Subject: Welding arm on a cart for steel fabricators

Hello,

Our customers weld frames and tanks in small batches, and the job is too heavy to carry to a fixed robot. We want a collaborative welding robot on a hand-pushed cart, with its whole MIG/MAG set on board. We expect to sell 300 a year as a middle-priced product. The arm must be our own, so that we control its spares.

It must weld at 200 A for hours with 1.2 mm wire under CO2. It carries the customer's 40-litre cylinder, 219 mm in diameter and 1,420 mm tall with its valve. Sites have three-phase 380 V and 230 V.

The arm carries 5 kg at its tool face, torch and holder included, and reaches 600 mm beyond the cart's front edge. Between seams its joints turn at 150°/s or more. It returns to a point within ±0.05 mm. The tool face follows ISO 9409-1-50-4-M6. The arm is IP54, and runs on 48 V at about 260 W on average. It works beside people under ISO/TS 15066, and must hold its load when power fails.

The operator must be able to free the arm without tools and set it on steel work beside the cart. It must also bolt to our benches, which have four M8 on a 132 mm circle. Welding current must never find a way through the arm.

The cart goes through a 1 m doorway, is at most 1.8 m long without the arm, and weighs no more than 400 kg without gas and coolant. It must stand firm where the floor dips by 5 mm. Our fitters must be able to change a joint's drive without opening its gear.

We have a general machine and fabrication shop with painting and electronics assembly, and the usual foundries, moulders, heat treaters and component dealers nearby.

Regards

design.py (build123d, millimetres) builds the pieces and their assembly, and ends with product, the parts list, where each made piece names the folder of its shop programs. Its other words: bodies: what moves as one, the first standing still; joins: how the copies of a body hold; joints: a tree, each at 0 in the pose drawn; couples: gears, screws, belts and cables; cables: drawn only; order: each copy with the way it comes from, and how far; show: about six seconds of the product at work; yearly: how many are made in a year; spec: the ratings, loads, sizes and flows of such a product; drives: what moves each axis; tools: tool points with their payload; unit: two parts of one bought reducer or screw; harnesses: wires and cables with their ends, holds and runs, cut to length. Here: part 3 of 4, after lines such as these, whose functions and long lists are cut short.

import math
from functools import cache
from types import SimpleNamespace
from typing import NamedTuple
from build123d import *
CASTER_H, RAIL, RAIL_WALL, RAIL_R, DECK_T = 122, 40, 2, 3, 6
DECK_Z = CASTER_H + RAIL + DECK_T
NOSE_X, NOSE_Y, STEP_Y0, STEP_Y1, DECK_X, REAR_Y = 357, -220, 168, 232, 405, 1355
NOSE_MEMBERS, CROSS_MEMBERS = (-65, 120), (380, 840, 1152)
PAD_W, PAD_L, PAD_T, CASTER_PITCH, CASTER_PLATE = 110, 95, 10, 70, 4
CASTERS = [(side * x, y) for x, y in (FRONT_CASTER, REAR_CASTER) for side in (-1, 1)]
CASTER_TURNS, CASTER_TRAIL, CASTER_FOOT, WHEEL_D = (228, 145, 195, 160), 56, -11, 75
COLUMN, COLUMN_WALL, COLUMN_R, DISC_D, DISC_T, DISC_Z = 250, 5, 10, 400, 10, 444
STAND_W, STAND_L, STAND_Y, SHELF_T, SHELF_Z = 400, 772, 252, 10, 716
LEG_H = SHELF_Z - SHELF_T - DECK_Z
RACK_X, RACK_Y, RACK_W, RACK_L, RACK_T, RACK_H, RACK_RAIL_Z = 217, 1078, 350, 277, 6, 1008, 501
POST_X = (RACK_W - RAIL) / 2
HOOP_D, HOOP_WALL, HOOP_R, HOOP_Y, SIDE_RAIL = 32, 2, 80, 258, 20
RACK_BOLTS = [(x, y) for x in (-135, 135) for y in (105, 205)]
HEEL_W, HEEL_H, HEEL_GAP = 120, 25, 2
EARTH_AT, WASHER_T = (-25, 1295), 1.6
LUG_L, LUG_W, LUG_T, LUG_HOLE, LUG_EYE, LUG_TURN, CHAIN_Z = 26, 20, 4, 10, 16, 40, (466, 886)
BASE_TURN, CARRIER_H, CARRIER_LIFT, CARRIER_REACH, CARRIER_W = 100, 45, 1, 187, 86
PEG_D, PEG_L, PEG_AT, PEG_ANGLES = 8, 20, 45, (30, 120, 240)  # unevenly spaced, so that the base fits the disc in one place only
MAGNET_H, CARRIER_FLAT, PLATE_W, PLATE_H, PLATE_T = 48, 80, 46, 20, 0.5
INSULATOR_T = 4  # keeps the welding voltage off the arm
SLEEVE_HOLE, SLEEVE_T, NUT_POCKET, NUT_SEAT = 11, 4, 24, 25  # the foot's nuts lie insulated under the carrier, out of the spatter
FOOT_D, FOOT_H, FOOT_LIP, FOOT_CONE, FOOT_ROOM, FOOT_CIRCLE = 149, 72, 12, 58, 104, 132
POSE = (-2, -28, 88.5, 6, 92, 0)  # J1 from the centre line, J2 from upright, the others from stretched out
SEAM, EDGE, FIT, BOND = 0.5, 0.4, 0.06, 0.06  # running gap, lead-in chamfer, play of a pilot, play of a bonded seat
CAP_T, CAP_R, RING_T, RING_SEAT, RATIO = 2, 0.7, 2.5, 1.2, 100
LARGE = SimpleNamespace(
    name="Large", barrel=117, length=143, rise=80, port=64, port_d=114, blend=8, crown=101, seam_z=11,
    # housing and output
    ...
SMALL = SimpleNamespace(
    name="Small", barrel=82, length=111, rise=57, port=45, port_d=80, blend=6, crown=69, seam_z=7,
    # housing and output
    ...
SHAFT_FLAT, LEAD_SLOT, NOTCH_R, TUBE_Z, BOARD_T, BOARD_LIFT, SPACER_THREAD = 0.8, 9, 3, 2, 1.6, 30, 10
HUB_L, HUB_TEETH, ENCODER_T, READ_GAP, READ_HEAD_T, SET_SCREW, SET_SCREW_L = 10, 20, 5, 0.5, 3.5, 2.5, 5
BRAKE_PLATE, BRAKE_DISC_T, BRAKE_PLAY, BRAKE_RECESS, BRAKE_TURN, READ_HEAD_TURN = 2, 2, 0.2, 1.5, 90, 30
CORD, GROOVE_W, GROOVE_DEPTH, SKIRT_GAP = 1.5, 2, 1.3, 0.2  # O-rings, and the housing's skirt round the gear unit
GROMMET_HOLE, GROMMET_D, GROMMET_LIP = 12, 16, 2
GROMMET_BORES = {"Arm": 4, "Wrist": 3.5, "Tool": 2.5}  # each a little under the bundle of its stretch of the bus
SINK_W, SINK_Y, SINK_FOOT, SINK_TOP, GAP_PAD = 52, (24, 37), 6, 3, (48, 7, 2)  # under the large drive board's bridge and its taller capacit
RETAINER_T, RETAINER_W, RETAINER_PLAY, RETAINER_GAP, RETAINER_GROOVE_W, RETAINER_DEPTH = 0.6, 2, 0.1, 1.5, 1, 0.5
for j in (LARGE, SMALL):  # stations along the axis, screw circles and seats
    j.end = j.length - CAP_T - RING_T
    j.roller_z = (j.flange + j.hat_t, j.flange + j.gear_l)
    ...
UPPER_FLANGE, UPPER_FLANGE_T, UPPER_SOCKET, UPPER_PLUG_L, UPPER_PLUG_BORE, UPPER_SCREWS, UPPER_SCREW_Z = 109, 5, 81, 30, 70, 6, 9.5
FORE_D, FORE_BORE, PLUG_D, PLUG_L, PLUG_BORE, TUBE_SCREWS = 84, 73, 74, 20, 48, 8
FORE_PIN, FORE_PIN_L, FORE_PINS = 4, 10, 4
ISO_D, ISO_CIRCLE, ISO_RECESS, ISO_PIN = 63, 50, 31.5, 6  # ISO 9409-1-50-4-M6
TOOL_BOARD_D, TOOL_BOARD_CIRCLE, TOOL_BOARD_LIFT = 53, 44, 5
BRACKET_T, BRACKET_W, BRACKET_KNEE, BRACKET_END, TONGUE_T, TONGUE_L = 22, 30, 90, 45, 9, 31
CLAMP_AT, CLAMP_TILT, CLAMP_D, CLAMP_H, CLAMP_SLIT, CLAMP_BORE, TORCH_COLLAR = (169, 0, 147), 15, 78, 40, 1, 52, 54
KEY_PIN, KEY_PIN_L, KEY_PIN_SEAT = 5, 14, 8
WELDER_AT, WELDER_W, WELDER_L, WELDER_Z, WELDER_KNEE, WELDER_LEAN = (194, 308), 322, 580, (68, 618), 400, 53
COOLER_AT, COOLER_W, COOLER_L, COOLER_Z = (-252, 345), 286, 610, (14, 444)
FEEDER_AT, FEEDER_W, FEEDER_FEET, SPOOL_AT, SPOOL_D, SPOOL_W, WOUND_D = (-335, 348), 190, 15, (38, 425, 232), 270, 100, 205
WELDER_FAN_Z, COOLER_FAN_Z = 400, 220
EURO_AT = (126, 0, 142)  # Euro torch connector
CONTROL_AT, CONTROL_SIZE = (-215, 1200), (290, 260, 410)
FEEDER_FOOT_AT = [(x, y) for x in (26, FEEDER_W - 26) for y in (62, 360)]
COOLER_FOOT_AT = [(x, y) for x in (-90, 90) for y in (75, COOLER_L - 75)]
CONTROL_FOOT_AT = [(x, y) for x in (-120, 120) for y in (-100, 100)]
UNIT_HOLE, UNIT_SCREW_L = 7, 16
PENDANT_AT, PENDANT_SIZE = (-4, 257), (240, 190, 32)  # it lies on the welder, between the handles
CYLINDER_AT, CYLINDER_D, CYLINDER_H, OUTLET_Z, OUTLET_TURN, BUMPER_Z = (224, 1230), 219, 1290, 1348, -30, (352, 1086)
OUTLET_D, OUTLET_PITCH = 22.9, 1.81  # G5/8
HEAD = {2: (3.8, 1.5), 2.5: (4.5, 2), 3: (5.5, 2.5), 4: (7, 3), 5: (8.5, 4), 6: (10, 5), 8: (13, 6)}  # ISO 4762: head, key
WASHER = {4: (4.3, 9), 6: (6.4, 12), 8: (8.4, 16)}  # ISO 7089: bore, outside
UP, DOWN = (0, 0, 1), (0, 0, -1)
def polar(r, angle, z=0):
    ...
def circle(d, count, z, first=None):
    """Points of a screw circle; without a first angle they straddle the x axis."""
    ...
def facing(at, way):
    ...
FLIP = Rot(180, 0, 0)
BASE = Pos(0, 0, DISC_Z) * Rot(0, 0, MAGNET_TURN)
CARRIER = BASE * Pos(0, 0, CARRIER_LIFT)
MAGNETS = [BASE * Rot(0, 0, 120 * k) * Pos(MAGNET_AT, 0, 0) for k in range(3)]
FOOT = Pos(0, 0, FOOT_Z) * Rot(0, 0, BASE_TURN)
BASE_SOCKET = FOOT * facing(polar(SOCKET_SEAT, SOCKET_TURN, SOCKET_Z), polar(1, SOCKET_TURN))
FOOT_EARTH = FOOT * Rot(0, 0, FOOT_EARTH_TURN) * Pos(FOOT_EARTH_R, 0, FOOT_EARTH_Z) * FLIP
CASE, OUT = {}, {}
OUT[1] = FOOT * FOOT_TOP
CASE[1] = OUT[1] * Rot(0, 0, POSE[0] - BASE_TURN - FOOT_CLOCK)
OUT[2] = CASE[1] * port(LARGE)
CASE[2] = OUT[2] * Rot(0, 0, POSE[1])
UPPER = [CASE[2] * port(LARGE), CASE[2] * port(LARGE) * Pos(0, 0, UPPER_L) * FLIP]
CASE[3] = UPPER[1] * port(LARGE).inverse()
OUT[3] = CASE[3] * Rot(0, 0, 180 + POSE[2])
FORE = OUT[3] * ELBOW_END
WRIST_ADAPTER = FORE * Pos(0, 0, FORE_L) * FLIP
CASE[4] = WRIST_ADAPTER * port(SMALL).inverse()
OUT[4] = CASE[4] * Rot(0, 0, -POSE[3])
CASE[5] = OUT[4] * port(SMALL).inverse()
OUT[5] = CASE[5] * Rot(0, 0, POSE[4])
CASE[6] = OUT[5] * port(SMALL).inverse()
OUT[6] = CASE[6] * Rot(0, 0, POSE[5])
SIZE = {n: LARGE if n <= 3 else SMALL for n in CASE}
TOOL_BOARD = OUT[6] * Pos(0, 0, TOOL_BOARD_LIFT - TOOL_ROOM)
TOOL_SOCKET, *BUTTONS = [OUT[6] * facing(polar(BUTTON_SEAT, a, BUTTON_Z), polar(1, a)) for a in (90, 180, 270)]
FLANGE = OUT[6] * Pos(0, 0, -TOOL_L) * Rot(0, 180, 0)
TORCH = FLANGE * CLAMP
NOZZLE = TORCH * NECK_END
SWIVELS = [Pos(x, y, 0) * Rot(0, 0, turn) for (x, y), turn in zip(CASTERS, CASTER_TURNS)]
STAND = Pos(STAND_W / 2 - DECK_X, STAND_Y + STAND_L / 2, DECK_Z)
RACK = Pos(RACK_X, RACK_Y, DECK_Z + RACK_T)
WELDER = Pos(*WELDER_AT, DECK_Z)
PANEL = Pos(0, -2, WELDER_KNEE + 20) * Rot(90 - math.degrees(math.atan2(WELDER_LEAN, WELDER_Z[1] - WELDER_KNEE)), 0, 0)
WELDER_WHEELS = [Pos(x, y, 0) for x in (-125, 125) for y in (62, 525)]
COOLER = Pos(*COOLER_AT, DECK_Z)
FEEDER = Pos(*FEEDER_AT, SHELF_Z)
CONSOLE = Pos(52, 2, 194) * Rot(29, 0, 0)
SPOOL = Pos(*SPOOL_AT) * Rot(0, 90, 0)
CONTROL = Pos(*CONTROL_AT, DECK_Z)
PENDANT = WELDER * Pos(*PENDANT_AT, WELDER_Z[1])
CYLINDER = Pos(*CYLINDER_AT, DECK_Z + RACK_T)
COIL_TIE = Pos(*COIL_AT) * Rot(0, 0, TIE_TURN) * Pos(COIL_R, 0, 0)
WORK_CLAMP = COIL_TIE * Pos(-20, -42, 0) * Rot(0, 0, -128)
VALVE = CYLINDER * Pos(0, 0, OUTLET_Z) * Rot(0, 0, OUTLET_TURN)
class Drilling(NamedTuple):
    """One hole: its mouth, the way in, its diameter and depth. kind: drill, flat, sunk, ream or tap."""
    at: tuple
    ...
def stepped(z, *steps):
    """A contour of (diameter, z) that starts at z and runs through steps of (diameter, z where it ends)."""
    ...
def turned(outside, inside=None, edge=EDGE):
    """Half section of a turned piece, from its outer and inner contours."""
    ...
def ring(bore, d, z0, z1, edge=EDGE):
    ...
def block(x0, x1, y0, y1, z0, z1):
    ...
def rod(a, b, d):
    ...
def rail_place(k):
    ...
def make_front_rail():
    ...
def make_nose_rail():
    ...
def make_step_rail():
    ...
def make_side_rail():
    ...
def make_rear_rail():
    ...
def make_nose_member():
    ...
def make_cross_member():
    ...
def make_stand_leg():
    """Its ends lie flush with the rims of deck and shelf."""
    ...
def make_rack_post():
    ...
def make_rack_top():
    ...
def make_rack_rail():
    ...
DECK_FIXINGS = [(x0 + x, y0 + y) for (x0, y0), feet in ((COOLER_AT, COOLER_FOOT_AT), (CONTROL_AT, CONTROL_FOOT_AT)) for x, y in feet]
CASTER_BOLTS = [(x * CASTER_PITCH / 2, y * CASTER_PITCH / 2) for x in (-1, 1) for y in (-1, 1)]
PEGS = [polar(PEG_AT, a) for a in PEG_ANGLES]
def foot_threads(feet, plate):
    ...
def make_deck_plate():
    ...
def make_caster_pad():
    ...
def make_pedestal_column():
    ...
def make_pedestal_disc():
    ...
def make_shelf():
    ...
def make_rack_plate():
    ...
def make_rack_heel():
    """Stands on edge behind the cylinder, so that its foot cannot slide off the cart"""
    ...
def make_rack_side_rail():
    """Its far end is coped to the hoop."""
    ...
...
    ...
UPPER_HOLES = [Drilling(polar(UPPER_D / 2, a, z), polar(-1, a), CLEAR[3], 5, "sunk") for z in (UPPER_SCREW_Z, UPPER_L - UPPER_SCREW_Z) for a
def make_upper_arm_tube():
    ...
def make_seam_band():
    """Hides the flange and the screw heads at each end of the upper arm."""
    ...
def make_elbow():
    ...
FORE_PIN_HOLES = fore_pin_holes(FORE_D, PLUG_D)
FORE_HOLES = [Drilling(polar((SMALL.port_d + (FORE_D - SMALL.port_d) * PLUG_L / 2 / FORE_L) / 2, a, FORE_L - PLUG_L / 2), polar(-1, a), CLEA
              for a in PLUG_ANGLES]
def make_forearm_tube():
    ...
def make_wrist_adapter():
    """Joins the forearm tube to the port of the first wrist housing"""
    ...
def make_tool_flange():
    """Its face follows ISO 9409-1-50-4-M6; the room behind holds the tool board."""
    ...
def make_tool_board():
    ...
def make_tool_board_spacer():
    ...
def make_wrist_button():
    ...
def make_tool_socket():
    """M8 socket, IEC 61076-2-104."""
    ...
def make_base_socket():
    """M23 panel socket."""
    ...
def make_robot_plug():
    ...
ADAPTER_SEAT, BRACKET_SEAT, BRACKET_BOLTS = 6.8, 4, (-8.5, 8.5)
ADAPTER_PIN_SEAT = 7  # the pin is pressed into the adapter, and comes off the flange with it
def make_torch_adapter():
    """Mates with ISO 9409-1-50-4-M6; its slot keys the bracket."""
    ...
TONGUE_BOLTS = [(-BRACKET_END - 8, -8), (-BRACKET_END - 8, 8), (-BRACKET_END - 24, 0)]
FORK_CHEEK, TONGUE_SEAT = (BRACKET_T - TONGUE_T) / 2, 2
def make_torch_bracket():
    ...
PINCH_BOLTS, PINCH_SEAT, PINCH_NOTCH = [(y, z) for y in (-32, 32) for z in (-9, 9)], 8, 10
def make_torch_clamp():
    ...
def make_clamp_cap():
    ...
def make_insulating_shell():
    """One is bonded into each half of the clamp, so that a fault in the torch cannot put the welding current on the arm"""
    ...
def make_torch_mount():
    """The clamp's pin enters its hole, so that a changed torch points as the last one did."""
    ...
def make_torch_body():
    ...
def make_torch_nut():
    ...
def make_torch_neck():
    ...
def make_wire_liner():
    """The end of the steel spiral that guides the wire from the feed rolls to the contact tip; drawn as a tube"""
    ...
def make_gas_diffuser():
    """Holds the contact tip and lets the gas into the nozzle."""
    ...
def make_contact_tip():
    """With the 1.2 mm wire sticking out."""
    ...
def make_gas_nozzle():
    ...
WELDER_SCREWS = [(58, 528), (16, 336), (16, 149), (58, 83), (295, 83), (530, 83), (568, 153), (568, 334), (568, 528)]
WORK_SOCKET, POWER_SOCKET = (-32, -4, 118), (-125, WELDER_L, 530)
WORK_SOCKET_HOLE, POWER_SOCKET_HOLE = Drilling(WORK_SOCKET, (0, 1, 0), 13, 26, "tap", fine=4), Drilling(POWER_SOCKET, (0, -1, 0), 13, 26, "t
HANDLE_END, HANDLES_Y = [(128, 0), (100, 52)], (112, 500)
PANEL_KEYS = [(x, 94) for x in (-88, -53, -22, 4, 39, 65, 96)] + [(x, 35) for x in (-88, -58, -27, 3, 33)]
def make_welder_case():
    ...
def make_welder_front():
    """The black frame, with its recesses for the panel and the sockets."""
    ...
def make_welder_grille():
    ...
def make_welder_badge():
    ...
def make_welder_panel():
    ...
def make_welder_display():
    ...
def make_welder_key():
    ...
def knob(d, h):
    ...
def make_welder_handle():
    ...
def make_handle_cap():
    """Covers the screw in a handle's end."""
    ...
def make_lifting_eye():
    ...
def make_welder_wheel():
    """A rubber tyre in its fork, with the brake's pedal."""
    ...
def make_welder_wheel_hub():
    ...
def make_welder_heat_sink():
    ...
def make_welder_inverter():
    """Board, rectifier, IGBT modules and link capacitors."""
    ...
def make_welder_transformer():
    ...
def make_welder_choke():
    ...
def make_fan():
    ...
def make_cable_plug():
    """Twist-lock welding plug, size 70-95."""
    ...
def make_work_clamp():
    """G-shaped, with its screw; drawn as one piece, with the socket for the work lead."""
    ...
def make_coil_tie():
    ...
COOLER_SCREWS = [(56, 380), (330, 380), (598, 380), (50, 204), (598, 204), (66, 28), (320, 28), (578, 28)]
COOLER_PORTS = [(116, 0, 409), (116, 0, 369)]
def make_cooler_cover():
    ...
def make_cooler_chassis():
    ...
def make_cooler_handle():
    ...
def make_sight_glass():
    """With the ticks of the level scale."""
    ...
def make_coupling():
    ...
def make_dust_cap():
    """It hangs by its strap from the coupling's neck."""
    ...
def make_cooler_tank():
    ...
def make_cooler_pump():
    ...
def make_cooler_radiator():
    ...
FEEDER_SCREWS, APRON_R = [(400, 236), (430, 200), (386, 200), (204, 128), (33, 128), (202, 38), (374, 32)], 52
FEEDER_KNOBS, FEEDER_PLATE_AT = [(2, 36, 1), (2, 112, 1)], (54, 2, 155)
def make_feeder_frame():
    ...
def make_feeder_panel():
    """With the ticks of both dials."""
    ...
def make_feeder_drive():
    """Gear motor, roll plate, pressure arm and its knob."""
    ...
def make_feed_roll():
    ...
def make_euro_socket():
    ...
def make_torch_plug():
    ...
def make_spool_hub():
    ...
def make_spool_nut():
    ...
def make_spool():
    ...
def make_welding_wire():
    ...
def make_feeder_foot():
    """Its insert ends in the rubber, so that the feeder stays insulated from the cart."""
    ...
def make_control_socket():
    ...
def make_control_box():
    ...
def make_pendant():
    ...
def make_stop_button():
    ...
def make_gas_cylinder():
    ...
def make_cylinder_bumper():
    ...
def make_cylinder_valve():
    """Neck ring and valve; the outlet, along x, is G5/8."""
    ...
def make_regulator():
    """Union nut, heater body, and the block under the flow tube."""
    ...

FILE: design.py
def make_pressure_gauge():
    with BuildPart() as gauge:
        revolve(turned(stepped(-13, (60, 13)), stepped(-13, (0, 11), (50, 13)), 2), Axis.Z)
    return gauge.part


def make_flow_tube():
    """With the ticks of its scale."""
    with BuildPart() as tube:
        revolve(turned(stepped(0, (22, 106)), stepped(0, (16, 100), (0, 106)), 1), Axis.Z)
        add([block(-4, 4, -12, -10.4, z, z + 0.8) for z in range(20, 95, 15)], mode=Mode.SUBTRACT)
    return tube.part


# ================================================================ standard parts
def socket_sketch(key, z):
    with BuildSketch(Plane.XY.offset(z)) as hexagon:
        RegularPolygon(key / 2, 6, major_radius=False)
    return hexagon.sketch


@cache
def cap_screw(d, length):
    """ISO 4762."""
    head, key = HEAD[d]
    with BuildPart() as screw:
        revolve(turned(stepped(-length, (d, 0), (head, d)), edge=0), Axis.Z)
        extrude(socket_sketch(key, d), -0.55 * d, mode=Mode.SUBTRACT)
    return screw.part


@cache
def button_screw(d, length):
    """ISO 7380; without a length, only the head that shows on a bought unit"""
    with BuildPart() as screw:
        revolve(turned((stepped(-length, (d, 0)) if length else []) + [(1.75 * d, 0), (1.6 * d, 0.22 * d), (0.8 * d, 0.55 * d)], edge=0), Axis.Z)
        extrude(socket_sketch(0.62 * d, 0.55 * d), -0.35 * d, mode=Mode.SUBTRACT)
    return screw.part


@cache
def sunk_screw(d, length):
    """ISO 10642."""
    with BuildPart() as screw:
        revolve(turned([*stepped(-length, (d, -0.62 * d)), (2.24 * d, 0)], edge=0), Axis.Z)
        extrude(socket_sketch(2 * d / 3, 0), -0.4 * d, mode=Mode.SUBTRACT)
    return screw.part


@cache
def set_screw(d, length):
    """ISO 4026."""
    with BuildPart() as screw:
        revolve(turned(stepped(-length, (d, 0))), Axis.Z)
        extrude(socket_sketch(d / 2, 0), -0.8 * d, mode=Mode.SUBTRACT)
    return screw.part


@cache
def hex_screw(d, length, flats, head):
    """ISO 4017."""
    with BuildPart() as screw:
        add(rod((0, 0, -length), (0, 0, 0), d))
        extrude(socket_sketch(flats, 0), head)
    return screw.part


def nut(d, flats, height):
    """ISO 4032."""
    with BuildPart() as hexagon:
        extrude(socket_sketch(flats, 0), height)
        Hole(d / 2)
    return hexagon.part


def washer(d, thickness=WASHER_T):
    """ISO 7089."""
    with BuildPart() as disc:
        revolve(ring(*WASHER[d], 0, thickness, 0), Axis.Z)
    return disc.part


def make_earth_washer():
    """On bare steel."""
    return washer(6)


@cache
def dowel(d, length):
    """ISO 2338."""
    with BuildPart() as pin:
        revolve(turned(stepped(0, (d, length))), Axis.Z)
    return pin.part


# ================================================================ assembly
def copies(piece, places):
    return [place * piece for place in places]


def cases(j, z=0):
    return [CASE[n] * Pos(0, 0, z) for n in CASE if SIZE[n] is j]


def outputs(j):
    return [OUT[n] for n in OUT if SIZE[n] is j]


def around(places, points, turn=Location()):
    return [place * Pos(*p) * turn for place in places for p in points]


def flanged(j):
    """The faces that take a flange with its dowel and cable bush."""
    return outputs(j) + (UPPER if j is LARGE else [WRIST_ADAPTER])


def joint_screws(j, use):
    d, places = {"port": (j.screw, around(outputs(j), circle(j.circle, j.count, j.roller_z[1]))),
                 "hat": (j.hat_screw, around(outputs(j), hat_screw_seats(j), FLIP)),
                 "mount": (j.screw, around(cases(j), circle(j.mount_circle, j.count, j.bulkhead, 0))),
                 "spline": (j.screw, around(cases(j), circle(j.spline_circle, j.spline_count, j.spline_seat))),
                 "brake": (j.brake_screw, around(cases(j), brake_screws(j, j.brake_top - BRAKE_RECESS))),
                 "encoder": (j.board_screw, around(cases(j), encoder_screws(j, j.head_top))),
                 "board": (j.board_screw, around(cases(j), circle(j.board_circle, 4, j.board_z + BOARD_T)))}[use]
    return copies(cap_screw(d, j.screw_lengths[use]), places)


def ring_screws(places, seat, top):
    return copies(set_screw(SET_SCREW, SET_SCREW_L), around(places, [(seat + SET_SCREW_L, 0, top - ENCODER_T / 2)], Rot(0, 90, 0)))


def ball_places(j):
    return around(cases(j), [(0, 0, j.front_ball), (0, 0, j.rear_ball)])


def on_both_sides(place, width, spots):
    return [place * facing((side * width / 2, y, z), (side, 0, 0)) for side in (-1, 1) for y, z in spots]


FRAME = Pos(0, 0, CASTER_H + RAIL / 2)
FRAME_SIDES = [FRAME, FRAME * Rot(0, 180, 0)]
BOTH_WAYS = [Location(), Rot(0, 0, 180)]
LUGS = [Pos(x, HOOP_Y, 0) * Rot(0, 0, turn) * Pos(HOOP_D / 2, 0, -LUG_T / 2) for x, turn in ((POST_X, 180 - LUG_TURN), (-POST_X, LUG_TURN))]
UPRIGHT = Location(Plane((0, 0, 0), x_dir=UP, z_dir=(0, -1, 0)))
FRONT = Rot(90, 0, 0)
KEYS = WELDER * PANEL * Pos(0, 0, 1.5)
WELDER_HANDLES = around([WELDER], [(0, y, WELDER_Z[1]) for y in HANDLES_Y])
HANDLE_LEAN = math.degrees(math.atan2(HANDLE_END[0][0] - HANDLE_END[1][0], HANDLE_END[1][1]))
HANDLE_CAP = Pos(HANDLE_END[0][0], 0, 0) * Rot(0, 90 - HANDLE_LEAN, 0) * Pos(-37, 0, 0)
WELDER_FLOOR = WELDER * Pos(0, 0, WELDER_Z[0] + 1.5)
FORE_SCREWS, UPPER_TUBE_SCREWS = ([tube * facing(h.at, h.way) * FLIP * Pos(0, 0, -0.04) for h in holes] for tube, holes in ((FORE, FORE_HOLES), (UPPER[0], UPPER_HOLES)))
FORE_DOWELS = [FORE * facing(h.at, h.way) * Pos(0, 0, 0.1) for h in FORE_PIN_HOLES]
NUT_SEATS = around([CARRIER * Pos(0, 0, NUT_SEAT)], FOOT_BOLTS, FLIP)
# A bush sits in each output flange and tube adapter, a grommet in each drive board.
BUSHES = dict(zip((1, 2, 3, "shoulder", "elbow", 4, 5, 6, "wrist"), [place * Pos(0, 0, -j.spigot) for j in (LARGE, SMALL) for place in flanged(j)]))
GROMMETS = {n: CASE[n] * Pos(0, 0, SIZE[n].board_z) for n in CASE}
STRETCHES = {"Arm": (1, 2, "shoulder", "elbow"), "Wrist": (3, "wrist", 4, 5), "Tool": (6,)}


def grommets(make, places, stretch):
    return copies(make(stretch), [places[key] for key in STRETCHES[stretch] if key in places])


if __name__ == "__main__":
    assembly = Compound(children=[
        FRAME * rail_place(0) * make_front_rail(),  # Front rail-1
        *copies(make_nose_rail(), [side * rail_place(1) for side in FRAME_SIDES]),  # Nose rail
        *copies(make_step_rail(), [side * rail_place(2) for side in FRAME_SIDES]),  # Step rail
        *copies(make_side_rail(), [side * rail_place(3) for side in FRAME_SIDES]),  # Side rail
        FRAME * rail_place(4) * make_rear_rail(),  # Rear rail-1
        *copies(make_nose_member(), [FRAME * Pos(RAIL - NOSE_X, y, 0) for y in NOSE_MEMBERS]),  # Nose member
        *copies(make_cross_member(), [FRAME * Pos(RAIL - DECK_X, y, 0) for y in CROSS_MEMBERS]),  # Cross member
        *copies(make_caster_pad(), [Pos(x, y, CASTER_H) for x, y in CASTERS]),  # Caster pad
        Pos(0, 0, DECK_Z - DECK_T) * make_deck_plate(),  # Deck plate-1
        Pos(0, 0, DECK_Z) * make_pedestal_column(),  # Pedestal column-1

        Pos(0, 0, DISC_Z - DISC_T) * make_pedestal_disc(),  # Pedestal disc-1
        *copies(dowel(PEG_D, PEG_L), around([BASE * Pos(0, 0, -DISC_T)], PEGS)),  # Base peg
        *copies(make_stand_leg(), [STAND * corner * UPRIGHT for corner in GridLocations(STAND_W - RAIL, STAND_L - RAIL, 2, 2)]),  # Stand leg
        STAND * Pos(0, 0, LEG_H) * make_shelf(),  # Shelf-1
        RACK * Pos(0, 0, -RACK_T) * make_rack_plate(),  # Rack plate-1
        CYLINDER * Pos(0, CYLINDER_D / 2 + HEEL_GAP + RACK_T, 0) * FRONT * make_rack_heel(),  # Rack heel-1
        *copies(make_rack_post(), [RACK * Pos(0, RAIL / 2, 0) * side * Pos(POST_X, 0, 0) * UPRIGHT for side in BOTH_WAYS]),  # Rack post
        RACK * Pos(-RACK_W / 2, RAIL / 2, RACK_H - RAIL / 2) * Rot(-90, 0, 0) * make_rack_top(),  # Rack top-1
        RACK * Pos(RAIL - RACK_W / 2, RAIL / 2, RACK_RAIL_Z) * make_rack_rail(),  # Rack rail-1
        *copies(make_rack_side_rail(), [RACK * Pos(x, RAIL, RACK_RAIL_Z) * Rot(0, 0, 90) for x in (POST_X, -POST_X)]),  # Rack side rail
        *copies(make_rack_hoop(), [RACK * Pos(x, HOOP_Y, 0) for x in (POST_X, -POST_X)]),  # Rack hoop
        *copies(make_chain_lug(), [RACK * Pos(0, 0, z) * lug for z in CHAIN_Z for lug in LUGS]),  # Chain lug
        *copies(make_chain(), [RACK * Pos(0, HOOP_Y, z) for z in CHAIN_Z]),  # Chain
        *copies(cap_screw(6, 12), around([RACK], RACK_BOLTS)),  # Rack screw
        Pos(*EARTH_AT, DECK_Z) * make_earth_washer(),  # Earth washer-1
        Pos(*EARTH_AT, DECK_Z + WASHER_T) * cap_screw(6, 10),  # Earth screw-1
        *copies(make_caster_plate(), [Pos(x, y, 0) for x, y in CASTERS]),  # Caster plate
        *copies(make_caster_body(), SWIVELS),  # Caster body
        *copies(make_caster_wheel(), around(SWIVELS, [(CASTER_TRAIL, 0, WHEEL_D / 2)], FRONT)),  # Caster wheel
        *copies(make_rivet_head(12), [end for swivel in SWIVELS for end in on_both_sides(swivel * Rot(0, 0, -90), 60, [(CASTER_TRAIL, WHEEL_D / 2)])]),  # Caster axle head
        *copies(make_caster_foot(), around(SWIVELS, [(CASTER_FOOT, 0, 0)])),  # Caster foot
        *copies(hex_screw(8, 12, 13, 5.3), around([Pos(x, y, CASTER_H - CASTER_PLATE) for x, y in CASTERS], CASTER_BOLTS, FLIP)),  # Caster screw

        CARRIER * make_magnet_carrier(),  # Magnet carrier-1
        CARRIER * Rot(0, 0, 120) * Location(Plane((-CARRIER_FLAT, 0, CARRIER_H / 2), x_dir=(0, -1, 0), z_dir=(-1, 0, 0))) * make_rating_plate(),  # Rating plate-1
        *copies(make_magnet_body(), MAGNETS),  # Magnet body
        *copies(make_magnet_top(), MAGNETS),  # Magnet top
        *copies(make_magnet_handle(), MAGNETS),  # Magnet handle
        *copies(cap_screw(4, 25), around(MAGNETS, [(x, y, TOP_SEAT) for x, y in TOP_BOLTS])),  # Magnet top screw
        *copies(button_screw(8, 20), [CARRIER * seat for seat in CHEEK_SEATS]),  # Magnet screw
        FOOT * Pos(0, 0, -INSULATOR_T) * make_insulator(),  # Insulator-1
        *copies(dowel(8, 20), around([FOOT * Pos(0, 0, -INSULATOR_T - 10)], FOOT_PINS)),  # Foot dowel
        FOOT * make_foot(),  # Foot-1
        *copies(make_insulating_sleeve(), NUT_SEATS),  # Insulating sleeve
        *copies(cap_screw(8, 55), around([FOOT * Pos(0, 0, FOOT_LIP + WASHER_T)], FOOT_BOLTS)),  # Foot screw
        *copies(washer(8), around(NUT_SEATS, [(0, 0, SLEEVE_T)]) + around([FOOT * Pos(0, 0, FOOT_LIP)], FOOT_BOLTS)),  # Foot washer
        *copies(nut(8, 13, 6.8), around(NUT_SEATS, [(0, 0, SLEEVE_T + WASHER_T)])),  # Foot nut
        BASE_SOCKET * make_base_socket(),  # Base socket-1
        FOOT_EARTH * washer(4, WASHER_T / 2),  # Foot earth washer-1
        FOOT_EARTH * Pos(0, 0, WASHER_T / 2) * cap_screw(4, 8),  # Foot earth screw-1
        BASE_SOCKET * make_robot_plug(),  # Robot plug-1

        *copies(make_housing(LARGE), cases(LARGE)),  # Large housing
        *copies(make_output_flange(LARGE), outputs(LARGE)),  # Large output flange
        *copies(make_output_tube(LARGE), outputs(LARGE)),  # Large output tube
        *copies(make_output_seal(LARGE), cases(LARGE, LARGE.groove_z)),  # Large output seal
        *copies(make_roller_inner_ring(LARGE), cases(LARGE)),  # Large roller bearing inner
        *copies(make_roller_outer_ring(LARGE), outputs(LARGE)),  # Large roller bearing outer
        *copies(make_flexspline(LARGE), outputs(LARGE)),  # Large flexspline
        *copies(make_circular_spline(LARGE), cases(LARGE)),  # Large circular spline
        *copies(make_wave_generator(LARGE), cases(LARGE)),  # Large wave generator
        *copies(make_gear_flange(LARGE), cases(LARGE)),  # Large gear flange
        *copies(make_tie_rod(LARGE), around(cases(LARGE), circle(LARGE.board_circle, 4, LARGE.sleeve_z - 2 * LARGE.board_screw + LARGE.tie_rod))),  # Large tie rod
        *copies(make_motor_housing(LARGE), cases(LARGE)),  # Large motor housing
        *copies(make_shaft_seal(LARGE), cases(LARGE)),  # Large shaft seal
        *copies(make_ball_inner_ring(LARGE), ball_places(LARGE)),  # Large ball bearing inner
        *copies(make_ball_outer_ring(LARGE), ball_places(LARGE)),  # Large ball bearing outer
        *copies(make_stator(LARGE), cases(LARGE)),  # Large stator
        *copies(make_rotor(LARGE), cases(LARGE)),  # Large rotor
        *copies(make_rotor_shaft(LARGE), cases(LARGE)),  # Large rotor shaft
        *copies(make_retaining_ring(LARGE), cases(LARGE)),  # Large retaining ring
        *copies(make_tail_seal(LARGE), cases(LARGE)),  # Large tail seal
        *copies(make_wave_spring(LARGE), cases(LARGE)),  # Large wave washer
        *copies(make_rear_flange(LARGE), cases(LARGE)),  # Large rear flange
        CASE[3] * make_brake(LARGE),  # Large brake-1
        CASE[3] * make_brake_disc(LARGE),  # Large brake disc-1
        CASE[1] * make_brake(LARGE),  # Base brake-1
        CASE[1] * make_brake_disc(LARGE),  # Base brake disc-1
        CASE[2] * make_brake(LARGE),  # Shoulder brake-1
        CASE[2] * make_brake_disc(LARGE),  # Shoulder brake disc-1
        *copies(make_brake_hub(LARGE), cases(LARGE)),  # Large brake hub
        *copies(make_motor_encoder_ring(LARGE), cases(LARGE)),  # Large motor encoder ring
        *copies(make_output_encoder_ring(LARGE), cases(LARGE)),  # Large output encoder ring
        *ring_screws(cases(LARGE), shaft_flats(LARGE)[1][0], LARGE.shaft_end),  # Large motor ring screw
        *ring_screws(cases(LARGE), (LARGE.tube - BOND) / 2, LARGE.tube_end),  # Large output ring screw
        *copies(make_read_head(LARGE), cases(LARGE)),  # Large read head
        *copies(make_encoder_spacer(LARGE), around(cases(LARGE), encoder_screws(LARGE, LARGE.brake_top))),  # Large encoder spacer
        *copies(make_board_spacer(LARGE), around(cases(LARGE), circle(LARGE.board_circle, 4, LARGE.seat))),  # Large board spacer
        *copies(make_drive_board(LARGE), cases(LARGE, LARGE.board_z)),  # Large drive board
        *copies(make_cap_o_ring(LARGE), cases(LARGE, LARGE.end - 1)),  # Large cap O-ring
        *copies(make_cap(LARGE), cases(LARGE, LARGE.end)),  # Large cap
        *copies(make_cap_ring(LARGE), cases(LARGE, LARGE.end + CAP_T)),  # Large cap ring
        *copies(dowel(3, 8), around(flanged(LARGE), [polar(LARGE.circle / 2, 90, -5)])),  # Large port dowel
        *joint_screws(LARGE, "port"),  # Large port screw
        *joint_screws(LARGE, "hat"),  # Large hat screw
        *joint_screws(LARGE, "mount"),  # Large mount screw
        *joint_screws(LARGE, "spline"),  # Large spline screw
        *joint_screws(LARGE, "brake"),  # Large brake screw
        *joint_screws(LARGE, "encoder"),  # Large encoder screw
        *joint_screws(LARGE, "board"),  # Large board screw
        *copies(cap_screw(2, 8), around(cases(LARGE), circle(LARGE.cap_circle, 3, LARGE.end + CAP_T + RING_SEAT))),  # Large cap screw

        *copies(make_housing(SMALL), cases(SMALL)),  # Small housing
        *copies(make_output_flange(SMALL), outputs(SMALL)),  # Small output flange
        *copies(make_output_tube(SMALL), outputs(SMALL)),  # Small output tube
        *copies(make_output_seal(SMALL), cases(SMALL, SMALL.groove_z)),  # Small output seal
        *copies(make_roller_inner_ring(SMALL), cases(SMALL)),  # Small roller bearing inner
        *copies(make_roller_outer_ring(SMALL), outputs(SMALL)),  # Small roller bearing outer
        *copies(make_flexspline(SMALL), outputs(SMALL)),  # Small flexspline
        *copies(make_circular_spline(SMALL), cases(SMALL)),  # Small circular spline
        *copies(make_wave_generator(SMALL), cases(SMALL)),  # Small wave generator
        *copies(make_gear_flange(SMALL), cases(SMALL)),  # Small gear flange
        *copies(make_tie_rod(SMALL), around(cases(SMALL), circle(SMALL.board_circle, 4, SMALL.sleeve_z - 2 * SMALL.board_screw + SMALL.tie_rod))),  # Small tie rod
        *copies(make_motor_housing(SMALL), cases(SMALL)),  # Small motor housing
        *copies(make_shaft_seal(SMALL), cases(SMALL)),  # Small shaft seal
        *copies(make_ball_inner_ring(SMALL), ball_places(SMALL)),  # Small ball bearing inner
        *copies(make_ball_outer_ring(SMALL), ball_places(SMALL)),  # Small ball bearing outer
        *copies(make_stator(SMALL), cases(SMALL)),  # Small stator
        *copies(make_rotor(SMALL), cases(SMALL)),  # Small rotor
        *copies(make_rotor_shaft(SMALL), cases(SMALL)),  # Small rotor shaft
        *copies(make_retaining_ring(SMALL), cases(SMALL)),  # Small retaining ring
        *copies(make_tail_seal(SMALL), cases(SMALL)),  # Small tail seal
        *copies(make_wave_spring(SMALL), cases(SMALL)),  # Small wave washer
        *copies(make_rear_flange(SMALL), cases(SMALL)),  # Small rear flange
        *copies(make_brake(SMALL), cases(SMALL)),  # Small brake
        *copies(make_brake_disc(SMALL), cases(SMALL)),  # Small brake disc
        *copies(make_brake_hub(SMALL), cases(SMALL)),  # Small brake hub
        *copies(make_motor_encoder_ring(SMALL), cases(SMALL)),  # Small motor encoder ring
        *copies(make_output_encoder_ring(SMALL), cases(SMALL)),  # Small output encoder ring
        *ring_screws(cases(SMALL), shaft_flats(SMALL)[1][0], SMALL.shaft_end),  # Small motor ring screw
        *ring_screws(cases(SMALL), (SMALL.tube - BOND) / 2, SMALL.tube_end),  # Small output ring screw
        *copies(make_read_head(SMALL), cases(SMALL)),  # Small read head
        *copies(make_encoder_spacer(SMALL), around(cases(SMALL), encoder_screws(SMALL, SMALL.brake_top))),  # Small encoder spacer
        *copies(make_board_spacer(SMALL), around(cases(SMALL), circle(SMALL.board_circle, 4, SMALL.seat))),  # Small board spacer
        *copies(make_drive_board(SMALL), cases(SMALL, SMALL.board_z)),  # Small drive board
        *copies(make_cap_o_ring(SMALL), cases(SMALL, SMALL.end - 1)),  # Small cap O-ring
        *copies(make_cap(SMALL), cases(SMALL, SMALL.end)),  # Small cap
        *copies(make_cap_ring(SMALL), cases(SMALL, SMALL.end + CAP_T)),  # Small cap ring
        *copies(dowel(3, 8), around(flanged(SMALL), [polar(SMALL.circle / 2, 90, -5)])),  # Small port dowel
        *joint_screws(SMALL, "port"),  # Small port screw
        *joint_screws(SMALL, "hat"),  # Small hat screw
        *joint_screws(SMALL, "mount"),  # Small mount screw
        *joint_screws(SMALL, "spline"),  # Small spline screw
        *joint_screws(SMALL, "brake"),  # Small brake screw
        *joint_screws(SMALL, "encoder"),  # Small encoder screw
        *joint_screws(SMALL, "board"),  # Small board screw
        *copies(cap_screw(2, 8), around(cases(SMALL), circle(SMALL.cap_circle, 3, SMALL.end + CAP_T + RING_SEAT))),  # Small cap screw

        *copies(make_heat_sink(), cases(LARGE)),  # Heat sink
        *copies(cap_screw(LARGE.board_screw, 16), around(cases(LARGE), SINK_SCREWS)),  # Heat sink screw
        *copies(make_gap_pad(), around(cases(LARGE), [(0, SINK_Y[0], LARGE.board_z - SINK_TOP)])),  # Gap pad
        *grommets(make_cable_bush, BUSHES, "Arm"),  # Arm cable bush
        *grommets(make_cable_bush, BUSHES, "Wrist"),  # Wrist cable bush
        *grommets(make_cable_bush, BUSHES, "Tool"),  # Tool cable bush
        *grommets(make_board_grommet, GROMMETS, "Arm"),  # Arm board grommet
        *grommets(make_board_grommet, GROMMETS, "Wrist"),  # Wrist board grommet
        *grommets(make_board_grommet, GROMMETS, "Tool"),  # Tool board grommet

        *copies(make_upper_arm_adapter(), UPPER),  # Upper arm adapter
        *copies(cap_screw(LARGE.screw, 12), around(UPPER, circle(LARGE.circle, LARGE.count, UPPER_FLANGE_T))),  # Upper arm adapter screw
        UPPER[0] * make_upper_arm_tube(),  # Upper arm tube-1
        *copies(sunk_screw(3, 10), UPPER_TUBE_SCREWS),  # Upper arm screw
        *copies(make_seam_band(), UPPER),  # Seam band
        OUT[3] * make_elbow(),  # Elbow-1
        FORE * make_forearm_tube(),  # Forearm tube-1
        *copies(sunk_screw(3, 10), FORE_SCREWS),  # Forearm screw
        *copies(dowel(FORE_PIN, FORE_PIN_L), FORE_DOWELS),  # Forearm dowel
        WRIST_ADAPTER * make_wrist_adapter(),  # Wrist adapter-1
        *copies(cap_screw(3, 25), around([WRIST_ADAPTER], circle(SMALL.circle, SMALL.count, PLUG_L))),  # Wrist adapter screw
        OUT[6] * make_tool_flange(),  # Tool flange-1
        TOOL_BOARD * make_tool_board(),  # Tool board-1
        *copies(make_tool_board_spacer(), around([TOOL_BOARD], circle(TOOL_BOARD_CIRCLE, 2, -TOOL_BOARD_LIFT, 20))),  # Tool board spacer
        *copies(cap_screw(3, 12), around([TOOL_BOARD], circle(TOOL_BOARD_CIRCLE, 2, BOARD_T, 20))),  # Tool board screw
        *copies(make_wrist_button(), BUTTONS),  # Wrist button
        TOOL_SOCKET * make_tool_socket(),  # Tool socket-1

        FLANGE * make_torch_adapter(),  # Torch adapter-1
        FLANGE * Pos(ISO_CIRCLE / 2, 0, ADAPTER_PIN_SEAT) * FLIP * dowel(ISO_PIN, 12),  # Adapter dowel-1
        *copies(cap_screw(6, 16), around([FLANGE], circle(ISO_CIRCLE, 4, ADAPTER_SEAT))),  # Adapter screw
        FLANGE * make_torch_bracket(),  # Torch bracket-1
        *copies(cap_screw(5, 16), around([FLANGE], [(x, 0, BRACKET_SEAT) for x in BRACKET_BOLTS], FLIP)),  # Bracket screw
        TORCH * make_torch_clamp(),  # Torch clamp-1
        TORCH * facing((-CLAMP_BORE / 2 - KEY_PIN_SEAT, 0, 0), (1, 0, 0)) * dowel(KEY_PIN, KEY_PIN_L),  # Torch key pin-1
        *copies(cap_screw(4, 20), around([TORCH], [(x, TONGUE_SEAT - BRACKET_T / 2, z) for x, z in TONGUE_BOLTS], FRONT)),  # Tongue screw
        *copies(make_insulating_shell(), [TORCH * side for side in BOTH_WAYS]),  # Insulating shell
        TORCH * make_clamp_cap(),  # Clamp cap-1
        *copies(cap_screw(5, 16), around([TORCH], [(PINCH_SEAT, y, z) for y, z in PINCH_BOLTS], Rot(0, 90, 0))),  # Pinch screw
        TORCH * make_torch_mount(),  # Torch mount-1
        TORCH * make_torch_body(),  # Torch body-1
        TORCH * make_torch_nut(),  # Torch nut-1
        TORCH * make_torch_neck(),  # Torch neck-1
        TORCH * make_wire_liner(),  # Wire liner-1
        NOZZLE * make_gas_diffuser(),  # Gas diffuser-1
        NOZZLE * make_contact_tip(),  # Contact tip-1
        NOZZLE * make_gas_nozzle(),  # Gas nozzle-1

        WELDER * make_welder_case(),  # Welder case-1
        WELDER * make_welder_front(),  # Welder front-1
        WELDER * make_welder_grille(),  # Welder grille-1
        WELDER * make_welder_badge(),  # Welder badge-1
        WELDER * PANEL * make_welder_panel(),  # Welder panel-1
        KEYS * Pos(6, 128, 0) * make_welder_display(),  # Welder display-1
        *copies(make_welder_key(), around([KEYS], PANEL_KEYS)),  # Welder key
        *copies(make_welder_key(), around([KEYS], [(-88, 119), (-88, 143)])),  # Welder test key
        KEYS * Pos(72, 55, 0) * knob(28, 22),  # Welder knob-1
        *copies(make_welder_handle(), WELDER_HANDLES),  # Welder handle
        *copies(make_handle_cap(), [handle * side * HANDLE_CAP for handle in WELDER_HANDLES for side in BOTH_WAYS]),  # Welder handle cap
        WELDER * Pos(95, 75, WELDER_Z[1]) * make_lifting_eye(),  # Lifting eye-1
        *copies(make_welder_wheel(), [WELDER * wheel for wheel in WELDER_WHEELS]),  # Welder wheel
        *copies(make_welder_wheel_hub(), [hub for wheel in WELDER_WHEELS for hub in on_both_sides(WELDER * wheel, 22, [(0, 27)])]),  # Welder wheel hub
        *copies(button_screw(7, 0), on_both_sides(WELDER, WELDER_W, WELDER_SCREWS)),  # Welder screw head
        WELDER * make_welder_heat_sink(),  # Welder heat sink-1
        WELDER * make_welder_inverter(),  # Welder inverter-1
        WELDER_FLOOR * Pos(80, 360, 0) * make_welder_transformer(),  # Welder transformer-1
        WELDER_FLOOR * Pos(80, 170, 0) * make_welder_choke(),  # Welder choke-1
        WELDER * Pos(0, WELDER_L - 1.5, WELDER_FAN_Z) * FRONT * make_fan(),  # Welder fan-1
        *copies(make_cable_plug(), [WELDER * Pos(*WORK_SOCKET) * FRONT, WELDER * Pos(*POWER_SOCKET) * Rot(-90, 0, 0)]),  # Welding plug
        WORK_CLAMP * make_work_clamp(),  # Work clamp-1
        COIL_TIE * make_coil_tie(),  # Coil tie-1

        COOLER * make_cooler_chassis(),  # Cooler chassis-1
        COOLER * make_cooler_cover(),  # Cooler cover-1
        *copies(make_cooler_handle(), around([COOLER], [(0, y, COOLER_Z[1]) for y in (60, 500)])),  # Cooler handle
        COOLER * Pos(-8, 0, 276) * FRONT * make_sight_glass(),  # Sight glass-1
        COOLER * Pos(0, 130, COOLER_Z[1]) * knob(50, 24),  # Filler cap-1
        *copies(make_coupling(), around([COOLER], COOLER_PORTS, FRONT)),  # Water coupling
        COOLER * Pos(*COOLER_PORTS[0]) * FRONT * Rot(0, 0, -24) * make_dust_cap(),  # Return dust cap-1
        COOLER * Pos(*COOLER_PORTS[1]) * FRONT * Rot(0, 0, 14) * make_dust_cap(),  # Flow dust cap-1
        *copies(button_screw(6, 0), on_both_sides(COOLER, COOLER_W, COOLER_SCREWS) + around([COOLER], [(x, 0, 255) for x in (-131, 131)], FRONT)),  # Cooler screw head
        COOLER * make_cooler_tank(),  # Cooler tank-1
        COOLER * make_cooler_pump(),  # Cooler pump-1
        COOLER * make_cooler_radiator(),  # Cooler radiator-1
        COOLER * Pos(0, COOLER_L - 2, COOLER_FAN_Z) * FRONT * make_fan(),  # Cooler fan-1

        FEEDER * make_feeder_frame(),  # Feeder frame-1
        *copies(make_feeder_foot(), around([FEEDER], FEEDER_FOOT_AT)),  # Feeder foot
        *copies(cap_screw(6, UNIT_SCREW_L), around([FEEDER * Pos(0, 0, -SHELF_T)], FEEDER_FOOT_AT, FLIP)),  # Shelf screw
        FEEDER * CONSOLE * make_feeder_panel(),  # Feeder panel-1
        *copies(knob(28, 20), around([FEEDER * CONSOLE], FEEDER_KNOBS)),  # Feeder knob
        FEEDER * make_feeder_drive(),  # Feeder drive-1
        *copies(make_feed_roll(), around([FEEDER * Pos(*EURO_AT)], [(-10, y, z) for y in (95, 155) for z in (-20.2, 20.2)], Rot(0, 90, 0))),  # Feed roll
        FEEDER * make_euro_socket(),  # Euro socket-1
        FEEDER * Pos(*EURO_AT) * FRONT * make_torch_plug(),  # Torch plug-1
        FEEDER * Pos(66, 2, 102) * FRONT * make_control_socket(),  # Feeder socket-1
        FEEDER * Pos(27, 2, 102) * FRONT * make_coupling(),  # Gas coupling-1
        FEEDER * SPOOL * make_spool_hub(),  # Spool hub-1
        *copies(button_screw(7, 0), around([FEEDER], [(0, y, z) for y, z in FEEDER_SCREWS], Rot(0, -90, 0))),  # Feeder screw head
        FEEDER * Pos(*FEEDER_PLATE_AT) * FRONT * name_plate(80, 55),  # Feeder rating plate-1
        *copies(make_rivet_head(4), [FEEDER * Pos(*FEEDER_PLATE_AT) * FRONT * Pos(0, 0, PLATE_T) * corner for corner in GridLocations(73, 48, 2, 2)]),  # Feeder plate rivet
        FEEDER * Pos(27, 2, 78) * FRONT * name_plate(24, 15),  # Feeder gas plate-1
        FEEDER * SPOOL * make_spool(),  # Spool-1
        FEEDER * SPOOL * make_welding_wire(),  # Welding wire-1
        FEEDER * SPOOL * make_spool_nut(),  # Spool nut-1

        CONTROL * make_control_box(),  # Control box-1
        *copies(cap_screw(6, UNIT_SCREW_L), around([Pos(0, 0, DECK_Z - DECK_T)], DECK_FIXINGS, FLIP)),  # Deck screw
        CONTROL * Pos(110, 75, CONTROL_SIZE[2]) * make_stop_button(),  # Stop button-1
        PENDANT * make_pendant(),  # Pendant-1
        PENDANT * Pos(92, -65, PENDANT_SIZE[2]) * make_stop_button(),  # Pendant stop button-1
        CYLINDER * make_gas_cylinder(),  # Gas cylinder-1
        *copies(make_cylinder_bumper(), around([CYLINDER], [(0, 0, z) for z in BUMPER_Z])),  # Cylinder bumper
        VALVE * make_cylinder_valve(),  # Cylinder valve-1
        VALVE * make_regulator(),  # Regulator-1
        VALVE * Pos(108, 12, 68) * Rot(0, 0, 25) * FRONT * make_pressure_gauge(),  # Pressure gauge-1
        VALVE * Pos(156, 28, 18) * make_flow_tube(),  # Flow tube-1

        VALVE * Pos(156, 41, 2) * Rot(-90, 0, 0) * knob(20, 26),  # Flow knob-1
    ])


# ================================================================ product
WHITE, GREY, YELLOW, ORANGE, BLACK = "#e9eae6 paint", "#45474f paint", "#d9bf3c paint", "#e5703a paint", "black plastic"
STEEL, ALLOY = "mild steel S235", "aluminium 6061-T6"
# Housings and elbow go to a heat treater before they are machined: solution treated at 540 C, quenched and aged at 155 C. Each lot is
CAST_ALLOY, CAST_GRADE = "aluminium A356", "aluminium A356-T6"
AXES = {1: "base", 2: "shoulder", 3: "elbow", 4: "wrist 1", 5: "wrist 2", 6: "flange"}
LINKS = ["cart", "shoulder link", "upper arm", "forearm", "wrist link 1", "wrist link 2", "tool end"]
# The arm's own ranges (350 degrees, 320 at the elbow), measured from the pose as drawn; the base's zero lies opposite its socket.
# On the cart, welder, feeder, deck and torch cable bar parts of them, and the controller's safety zones must be set to suit.
RANGES = {1: (-208, 142), 2: (-175 - POSE[1], 175 - POSE[1]), 3: (-160 - POSE[2], 160 - POSE[2]),
          4: (-175 + POSE[3], 175 + POSE[3]), 5: (-175 - POSE[4], 175 - POSE[4]), 6: (-175, 175)}
# Rated torque at the joint is the lesser of the motor's (through 100:1 at 75%: 132 and 24 N m) and the average that the gear permits
# (140 and 14 N m). Held level with 5 kg the shoulder takes 120 N m, which at a welding arm's mean of 500 rpm gives the gear 15,000 h.
# The drives limit the peak to 157 and 28 N m, and so the phase current to 15 and 2.7 A.
# Each brake holds twice its joint's worst load or more. The shoulder's, in the same body, has a stronger coil and springs: 300 N m at the joint
# stop it from 180 degrees a second within 20 degrees, with 270 N m on the gear. The base's has weaker springs, and its drive is held to the same
# 80 N m: on oily steel the magnets hold only 129 N m against twisting.
SHOULDER_BRAKE = dict(brake_w=10, brake_torque=3)
BASE_BRAKE = dict(brake_torque=0.8)
TORQUE_LIMITS = {1: 80}
RATINGS = {
    "Large": dict(motor="frameless servo motor 80 x 24, 48 V 550 W 3000 rpm, 1.76 N m rated 3.6 N m peak", stator=680, rotor=130, amps=11,
                  gear="high-torque hat-type strain wave gear unit size 25 ratio 100 with crossed roller bearing, 87 N m at 2000 rpm, 140 average, 204 peak, 369 momentary",
                  flexspline=150, spline=235, cam=140, inner=310, outer=475, rated=130, peak=157,
                  ball="ball bearing 6807 35 x 47 x 7", ring=14, brake_w=8, brake_torque=1.5, brake_g=320, hub=22, disc=21, encoder=(24, 44, 20)),
    "Small": dict(motor="frameless servo motor 50 x 10, 48 V 100 W 3000 rpm, 0.32 N m rated 0.6 N m peak", stator=110, rotor=22, amps=2,
                  gear="high-torque hat-type strain wave gear unit size 14 ratio 100 with crossed roller bearing, 10 N m at 2000 rpm, 14 average, 36 peak, 70 momentary",
                  flexspline=48, spline=48, cam=28, inner=86, outer=200, rated=14, peak=28,
                  ball="ball bearing 6705 25 x 32 x 4", ring=4, brake_w=5, brake_torque=0.3, brake_g=88, hub=17, disc=5, encoder=(18, 28, 12))}


TOOL_PINS = ("+24V", "GND", "DO1", "DO2", "DI1", "DI2")


def some(piece, count, group=1):
    """Names of the copies in one of a piece's equal groups."""
    return [f"{piece}-{(group - 1) * count + k + 1}" for k in range(count)]


def of(n, piece, count=0):
    """Joint n's copy of a module piece, or its several copies."""
    names = some(f"{SIZE[n].name} {piece}", count or 1, (n - 1) % 3 + 1)
    return names if count else names[0]


def brake_of(n, piece="brake"):
    return {1: f"Base {piece}-1", 2: f"Shoulder {piece}-1", 3: f"Large {piece}-1"}.get(n, of(n, piece))


def made(material, finish, *names):
    return {name: {"folder": name.lower().replace(" ", "_"), "material": material, "finish": finish} for name in names}


def bought(what, finish, grams, **more):
    return {"bought": what, "finish": finish, "grams": grams, **more}


def tapped(holes):
    return [{"male": False, "d": h.d, "pitch": h.pitch, "from": h.at, "to": tuple(Vector(h.at) + Vector(h.way) * h.depth)} for h in holes]


def stud(d, pitch, length, at=(0, 0, 0), way=DOWN):
    return [{"male": True, "d": d, "pitch": pitch, "from": at, "to": tuple(Vector(at) + Vector(way) * length)}]


def brake_pieces(name, j, r):
    brake = f"spring-applied brake {j.brake_d} x {j.brake_h}, 48 V {r['brake_w']} W {r['brake_torque']} N m"
    return {f"{name} brake": bought(brake, "blackened steel", r["brake_g"], threads=tapped(brake_threads(j))), f"{name} brake disc": bought(brake, "steel", r["disc"])}


def module_pieces(j):
    """The port screws hold in cast aluminium, heat treated to T6, and are tightened to 3 N m (M4) and 0.9 N m (M3) only; the large flange then grips 340 N m."""
    r, lengths = RATINGS[j.name], j.screw_lengths
    screws = dict(port=j.screw, hat=j.hat_screw, mount=j.screw, spline=j.screw, brake=j.brake_screw, encoder=j.board_screw, board=j.board_screw)
    parts = {
        "output seal": {"bought": f"ORING {j.gear_d}x{CORD}"},
        "shaft seal": bought(f"rotary lip seal {j.shaft} x {j.seal_d} x {j.seal_w}", "black rubber", 3, material="rubber NBR"),
        "roller bearing inner": bought(r["gear"], "steel", r["inner"]),
        "roller bearing outer": bought(r["gear"], "steel", r["outer"], threads=tapped(roller_threads(j))),
        "flexspline": bought(r["gear"], "steel", r["flexspline"]),
        "circular spline": bought(r["gear"], "blackened steel", r["spline"], threads=tapped(spline_threads(j))),
        "wave generator": bought(r["gear"], "steel", r["cam"]),
        "ball bearing inner": bought(r["ball"], "steel", r["ring"]),
        "ball bearing outer": bought(r["ball"], "steel", r["ring"]),
        "stator": bought(r["motor"], "copper", r["stator"]),
        "rotor": bought(r["motor"], "blackened steel", r["rotor"]),
        "retaining ring": bought(f"light spring steel retaining ring without lugs for shaft {j.shaft}, {RETAINER_W} x {RETAINER_T}", "steel", 1, flexible=True),
        "wave washer": bought(f"bearing preload wave washer {j.ball_d}, free height 2", "steel", 1),
        "tail seal": bought(f"rotary lip seal {j.tube} x {j.tail_d} x {j.tail_w}, without spring", "black rubber", 1, material="rubber NBR"),
        "brake hub": bought(f"splined steel brake hub, bore {j.shaft - 1} with flat", "steel", r["hub"]),
        **{f"{use} encoder ring": bought(f"nonius magnet ring {j.ring_d} on steel hub, bore {bore}", "blackened steel", grams, threads=tapped([ring_thread(j, bore, top)]))
           for use, bore, top, grams in zip(("motor", "output"), (j.shaft - 1, j.tube), (j.shaft_end, j.tube_end), r["encoder"])},
        "read head": bought(f"two-sided absolute nonius encoder head for rings {j.ring_d}, 19 bit, SPI, 3.3 V", "green plastic", r["encoder"][2], material="FR4"),
        "encoder spacer": {"bought": f"spacer {j.board_screw + 0.2:g} x {2 * j.board_screw:g} x {j.head_lift:g}", "finish": "brass", "material": "brass"},
        "board spacer": {"bought": f"hexagon spacer M{j.board_screw} x {j.spacer:g}, female at both ends", "finish": "zinc steel", "material": "steel", "threads": tapped(spacer_threads(j))},
        "tie rod": {"bought": f"ROD M{j.board_screw}x{j.tie_rod} thread lock"},
        "cap O-ring": {"bought": f"ORING {j.bore - 0.7}x{CORD}"},
        "port dowel": {"bought": "ISO2338 3x8"},
        "cap screw": {"bought": "ISO4762 M2x8 nylon patch"},
        **{f"{use} ring screw": {"bought": f"ISO4026 M{SET_SCREW}x{SET_SCREW_L} thread lock"} for use in ("motor", "output")},
        **{f"{use} screw": {"bought": f"ISO4762 M{d}x{lengths[use]} thread lock"} for use, d in screws.items()}}
    own = [(CAST_ALLOY, WHITE, "housing"), ("aluminium 7075-T6", "aluminium", "output flange"), ("stainless steel 304", "stainless steel", "output tube"),
           ("aluminium 7075-T6", "aluminium", "gear flange"), (ALLOY, "aluminium", "motor housing"), (ALLOY, "aluminium", "rear flange"),
           ("alloy steel 42CrMo4", "steel", "rotor shaft"), ("FR4", "green plastic", "drive board"),
           ("ABS", "#e9eae6 plastic", "cap"), ("ABS", "#e2573a plastic", "cap ring")]
    return {**{f"{j.name} {name}": entry for name, entry in parts.items()}, **brake_pieces(j.name, j, r),
            **{name: entry for material, finish, piece in own for name, entry in made(material, finish, f"{j.name} {piece}").items()}}


# Bought units that are drawn in several parts: piece, copies, finish, grams each.
UNITS = {
    "torch": ("water-cooled robot MIG torch 500 A", [
        ("Torch mount", 1, "aluminium", 250), ("Torch body", 1, "#26262a plastic", 300), ("Torch nut", 1, "#26262a plastic", 80), ("Torch neck", 1, "stainless steel", 300),
        ("Wire liner", 1, "steel", 35), ("Gas diffuser", 1, "chrome", 60), ("Contact tip", 1, "copper", 15), ("Gas nozzle", 1, "chrome", 85)]),
    "welder": ("inverter MIG welder 500 A, 3 x 380 V 25 kVA, with switch, breaker, thermal cut-out and braked wheels", [
        ("Welder case", 1, ORANGE, 13000), ("Welder front", 1, "#232326 plastic", 2200), ("Welder grille", 1, "#e5703a plastic", 450), ("Welder badge", 1, "#e5903a plastic", 12),
        ("Welder panel", 1, "#6d727c paint", 500), ("Welder display", 1, "#1b2129 plastic", 20), ("Welder key", 12, "#ef7a62 plastic", 1), ("Welder test key", 2, "#4fae6a plastic", 1),
        ("Welder knob", 1, "#e5603a plastic", 15), ("Welder handle", 2, BLACK, 220), ("Lifting eye", 1, "zinc steel", 60), ("Welder wheel", 4, "black rubber", 220),
        ("Welder handle cap", 4, "#e5703a plastic", 2), ("Welder wheel hub", 8, "zinc steel", 15), ("Welder screw head", 18, "blackened steel", 2), ("Welder heat sink", 1, "aluminium", 8500),
        ("Welder inverter", 1, "green plastic", 6000), ("Welder transformer", 1, "copper", 6000), ("Welder choke", 1, "copper", 8500), ("Welder fan", 1, BLACK, 1200)]),
    "cooler": ("torch water cooler 10 L, 230 V 370 W, with switch and fuse", [
        ("Cooler chassis", 1, "black paint", 5000), ("Cooler cover", 1, "#a62c58 paint", 4500), ("Cooler handle", 2, BLACK, 90), ("Sight glass", 1, "#b9bec4 plastic", 12),
        ("Filler cap", 1, BLACK, 30), ("Water coupling", 2, "chrome", 35), ("Cooler screw head", 18, "zinc steel", 1), ("Cooler tank", 1, "white plastic", 1200),
        ("Cooler pump", 1, "dark grey paint", 5000), ("Cooler radiator", 1, "aluminium", 1800), ("Cooler fan", 1, BLACK, 900),
        ("Return dust cap", 1, "red plastic", 4), ("Flow dust cap", 1, "blue plastic", 4)]),
    "feeder": ("MIG feeder 24 V 90 W with gas valve", [
        ("Feeder frame", 1, "#ec6a24 paint", 4500), ("Feeder foot", 4, "black rubber", 8), ("Feeder panel", 1, "#b8bc98 paint", 50), ("Feeder knob", 2, BLACK, 12),
        ("Feeder drive", 1, "black paint", 3500), ("Feed roll", 4, "steel", 160), ("Euro socket", 1, "brass", 300), ("Feeder socket", 1, BLACK, 30), ("Gas coupling", 1, "brass", 35),
        ("Spool hub", 1, BLACK, 350), ("Feeder screw head", len(FEEDER_SCREWS), "zinc steel", 2), ("Feeder rating plate", 1, "aluminium", 6),
        ("Feeder plate rivet", 4, "aluminium", 0.02), ("Feeder gas plate", 1, "aluminium", 0.5)]),
    "controller": ("robot control box 230 V, 48 V 1500 W out, with switch, mains fuse, 15 A slow bus fuse, 1.6 A brake line fuse, brake chopper and two-channel emergency stop", [
        ("Control box", 1, "#dfe8ee paint", 12000), ("Stop button", 1, "red plastic", 40)]),
    "pendant": ("hand-held teach pendant 24 V with enabling switch and two-channel emergency stop", [
        ("Pendant", 1, "#2c2d31 plastic", 1100), ("Pendant stop button", 1, "red plastic", 40)]),
    "cylinder": ("CO2 cylinder 40 L with valve", [
        ("Gas cylinder", 1, "#8f9297 paint", 47000), ("Cylinder bumper", 2, "black rubber", 350), ("Cylinder valve", 1, "#6f7072 paint", 1500)]),
    "regulator": ("CO2 regulator with flow meter and 36 V heater with thermostat", [
        ("Regulator", 1, "brass", 1100), ("Pressure gauge", 1, "#e58a3a plastic", 110), ("Flow tube", 1, "clear", 25), ("Flow knob", 1, BLACK, 10)])}


UNIT_THREADS = {
    "Feeder foot": tapped(foot_threads([(0, 0)], SHELF_T)),
    "Cooler chassis": tapped(foot_threads(COOLER_FOOT_AT, DECK_T)),
    "Control box": tapped(foot_threads(CONTROL_FOOT_AT, DECK_T)),
    "Spool hub": stud(40, 3, 17, (0, 0, SPOOL_W - 1), UP),
    "Euro socket": stud(33, 2, 14, EURO_AT, (0, -1, 0)),
    "Cylinder valve": stud(OUTLET_D, OUTLET_PITCH, 14, (26, 0, 0), (1, 0, 0)),
    "Regulator": tapped([Drilling((28, 0, 0), (1, 0, 0), OUTLET_D, 12, fine=OUTLET_PITCH)]),
    "Welder front": tapped([WORK_SOCKET_HOLE]),
    "Welder case": tapped([POWER_SOCKET_HOLE])}


def unit(name):
    return [copy for piece, count, _, _ in UNITS[name][1] for copy in some(piece, count)]


CASTER, MAGNET = "levelling caster, wheel 75, 500 kg", "switchable permanent magnet 3 kN with latching handle"
PIECES = {
    **made(STEEL, GREY, "Front rail", "Nose rail", "Step rail", "Side rail", "Rear rail", "Nose member", "Cross member", "Caster pad",
           "Deck plate", "Pedestal column", "Stand leg", "Shelf"),
    **made(STEEL, "steel", "Pedestal disc"),  # painted below with the cart; its top is masked, for the magnets
    **made(STEEL, YELLOW, "Rack plate", "Rack heel", "Rack post", "Rack top", "Rack rail", "Rack side rail", "Rack hoop", "Chain lug"),
    **made(ALLOY, "aluminium", "Magnet carrier", "Heat sink", "Upper arm adapter", "Wrist adapter", "Tool flange", "Torch bracket", "Torch clamp", "Clamp cap"),
    **made(ALLOY, "polished aluminium", "Torch adapter"),
    **made(ALLOY, WHITE, "Foot", "Upper arm tube", "Forearm tube"),
    **made(CAST_ALLOY, WHITE, "Elbow"),
    **made("aluminium 5052-H32", "black paint", "Rating plate"),
    **made("phenolic laminate", "#d8d5c8 plastic", "Insulator"),
    **made("phenolic laminate", BLACK, "Insulating shell"),
    **made("silicone", "#85888e plastic", "Seam band"),
    **made("FR4", "green plastic", "Tool board"),
    **module_pieces(LARGE), **module_pieces(SMALL), **brake_pieces("Shoulder", LARGE, RATINGS["Large"] | SHOULDER_BRAKE),
    **brake_pieces("Base", LARGE, RATINGS["Large"] | BASE_BRAKE),
    **{piece: bought(what, finish, grams, threads=UNIT_THREADS.get(piece, [])) for what, parts in UNITS.values() for piece, _, finish, grams in parts},
    "Spool": bought("plastic spool D270", "#2c2c30 plastic", 700),
    "Welding wire": bought("welding wire ER70S-6, 1.2 mm", "copper", 10000),
    "Spool nut": bought("spool nut M40 x 3", BLACK, 40, threads=tapped([Drilling((0, 0, SPOOL_W), UP, 40, 16, fine=3)])),
    "Chain": bought("link chain 3 mm with snap link", "zinc steel", 50),
    "Caster plate": bought(CASTER, "#e4dfcc paint", 450),
    "Caster body": bought(CASTER, "#e4dfcc paint", 800),
    "Caster axle head": bought(CASTER, "blackened steel", 1.5),
    "Caster wheel": bought(CASTER, BLACK, 160),
    "Caster foot": bought(CASTER, "black rubber", 190),
    "Magnet body": bought(MAGNET, "steel", 2200, threads=tapped(MAGNET_HOLES)),
    "Magnet top": bought(MAGNET, "#b8303a paint", 220),
    "Magnet handle": bought(MAGNET, "black paint", 250),
    "Foot dowel": bought("zirconia dowel pin 8 h6 x 20", "white plastic", 6, material="ceramic"),
    "Insulating sleeve": bought("flanged insulating sleeve for M8, epoxy glass", "#d8d5c8 plastic", 4),
    "Base socket": bought("M23 panel socket, 6 poles, 28 A", "chrome", 60, threads=stud(20, 1.5, 11) + stud(23, 1, 12, (0, 0, 4), UP)),
    "Robot plug": bought("M23 cable plug, 6 poles, 28 A", BLACK, 110, threads=tapped([Drilling((0, 0, 5), UP, 23, 11, fine=1)])),
    "Tool socket": bought("M8 panel socket, 6 poles, 1.5 A", "chrome", 6, threads=stud(10, 0.75, 9)),
    "Wrist button": bought("sealed push button 8 mm, 24 V 0.1 A", BLACK, 3, threads=stud(8, 0.75, 9)),
    "Gap pad": bought("self-adhesive thermal gap pad 3 W/mK, 2.5 thick", "grey rubber", 1, material="silicone"),
    **{f"{stretch} {use}": bought(f"slit strain relief grommet for hole {GROMMET_HOLE}, bore {bore}{panel}", "black rubber", 1, material="rubber NBR")
       for stretch, bore in GROMMET_BORES.items() for use, panel in (("cable bush", ""), ("board grommet", f", panel {BOARD_T}"))},
    "Tool board spacer": bought("spacer 3.2 x 5 x 5", "brass", 0.3),
    "Torch plug": bought("Euro torch connector with its bend guard", "#26262a plastic", 300, threads=tapped([Drilling((0, 0, 0), UP, 33, 18, fine=2)])),
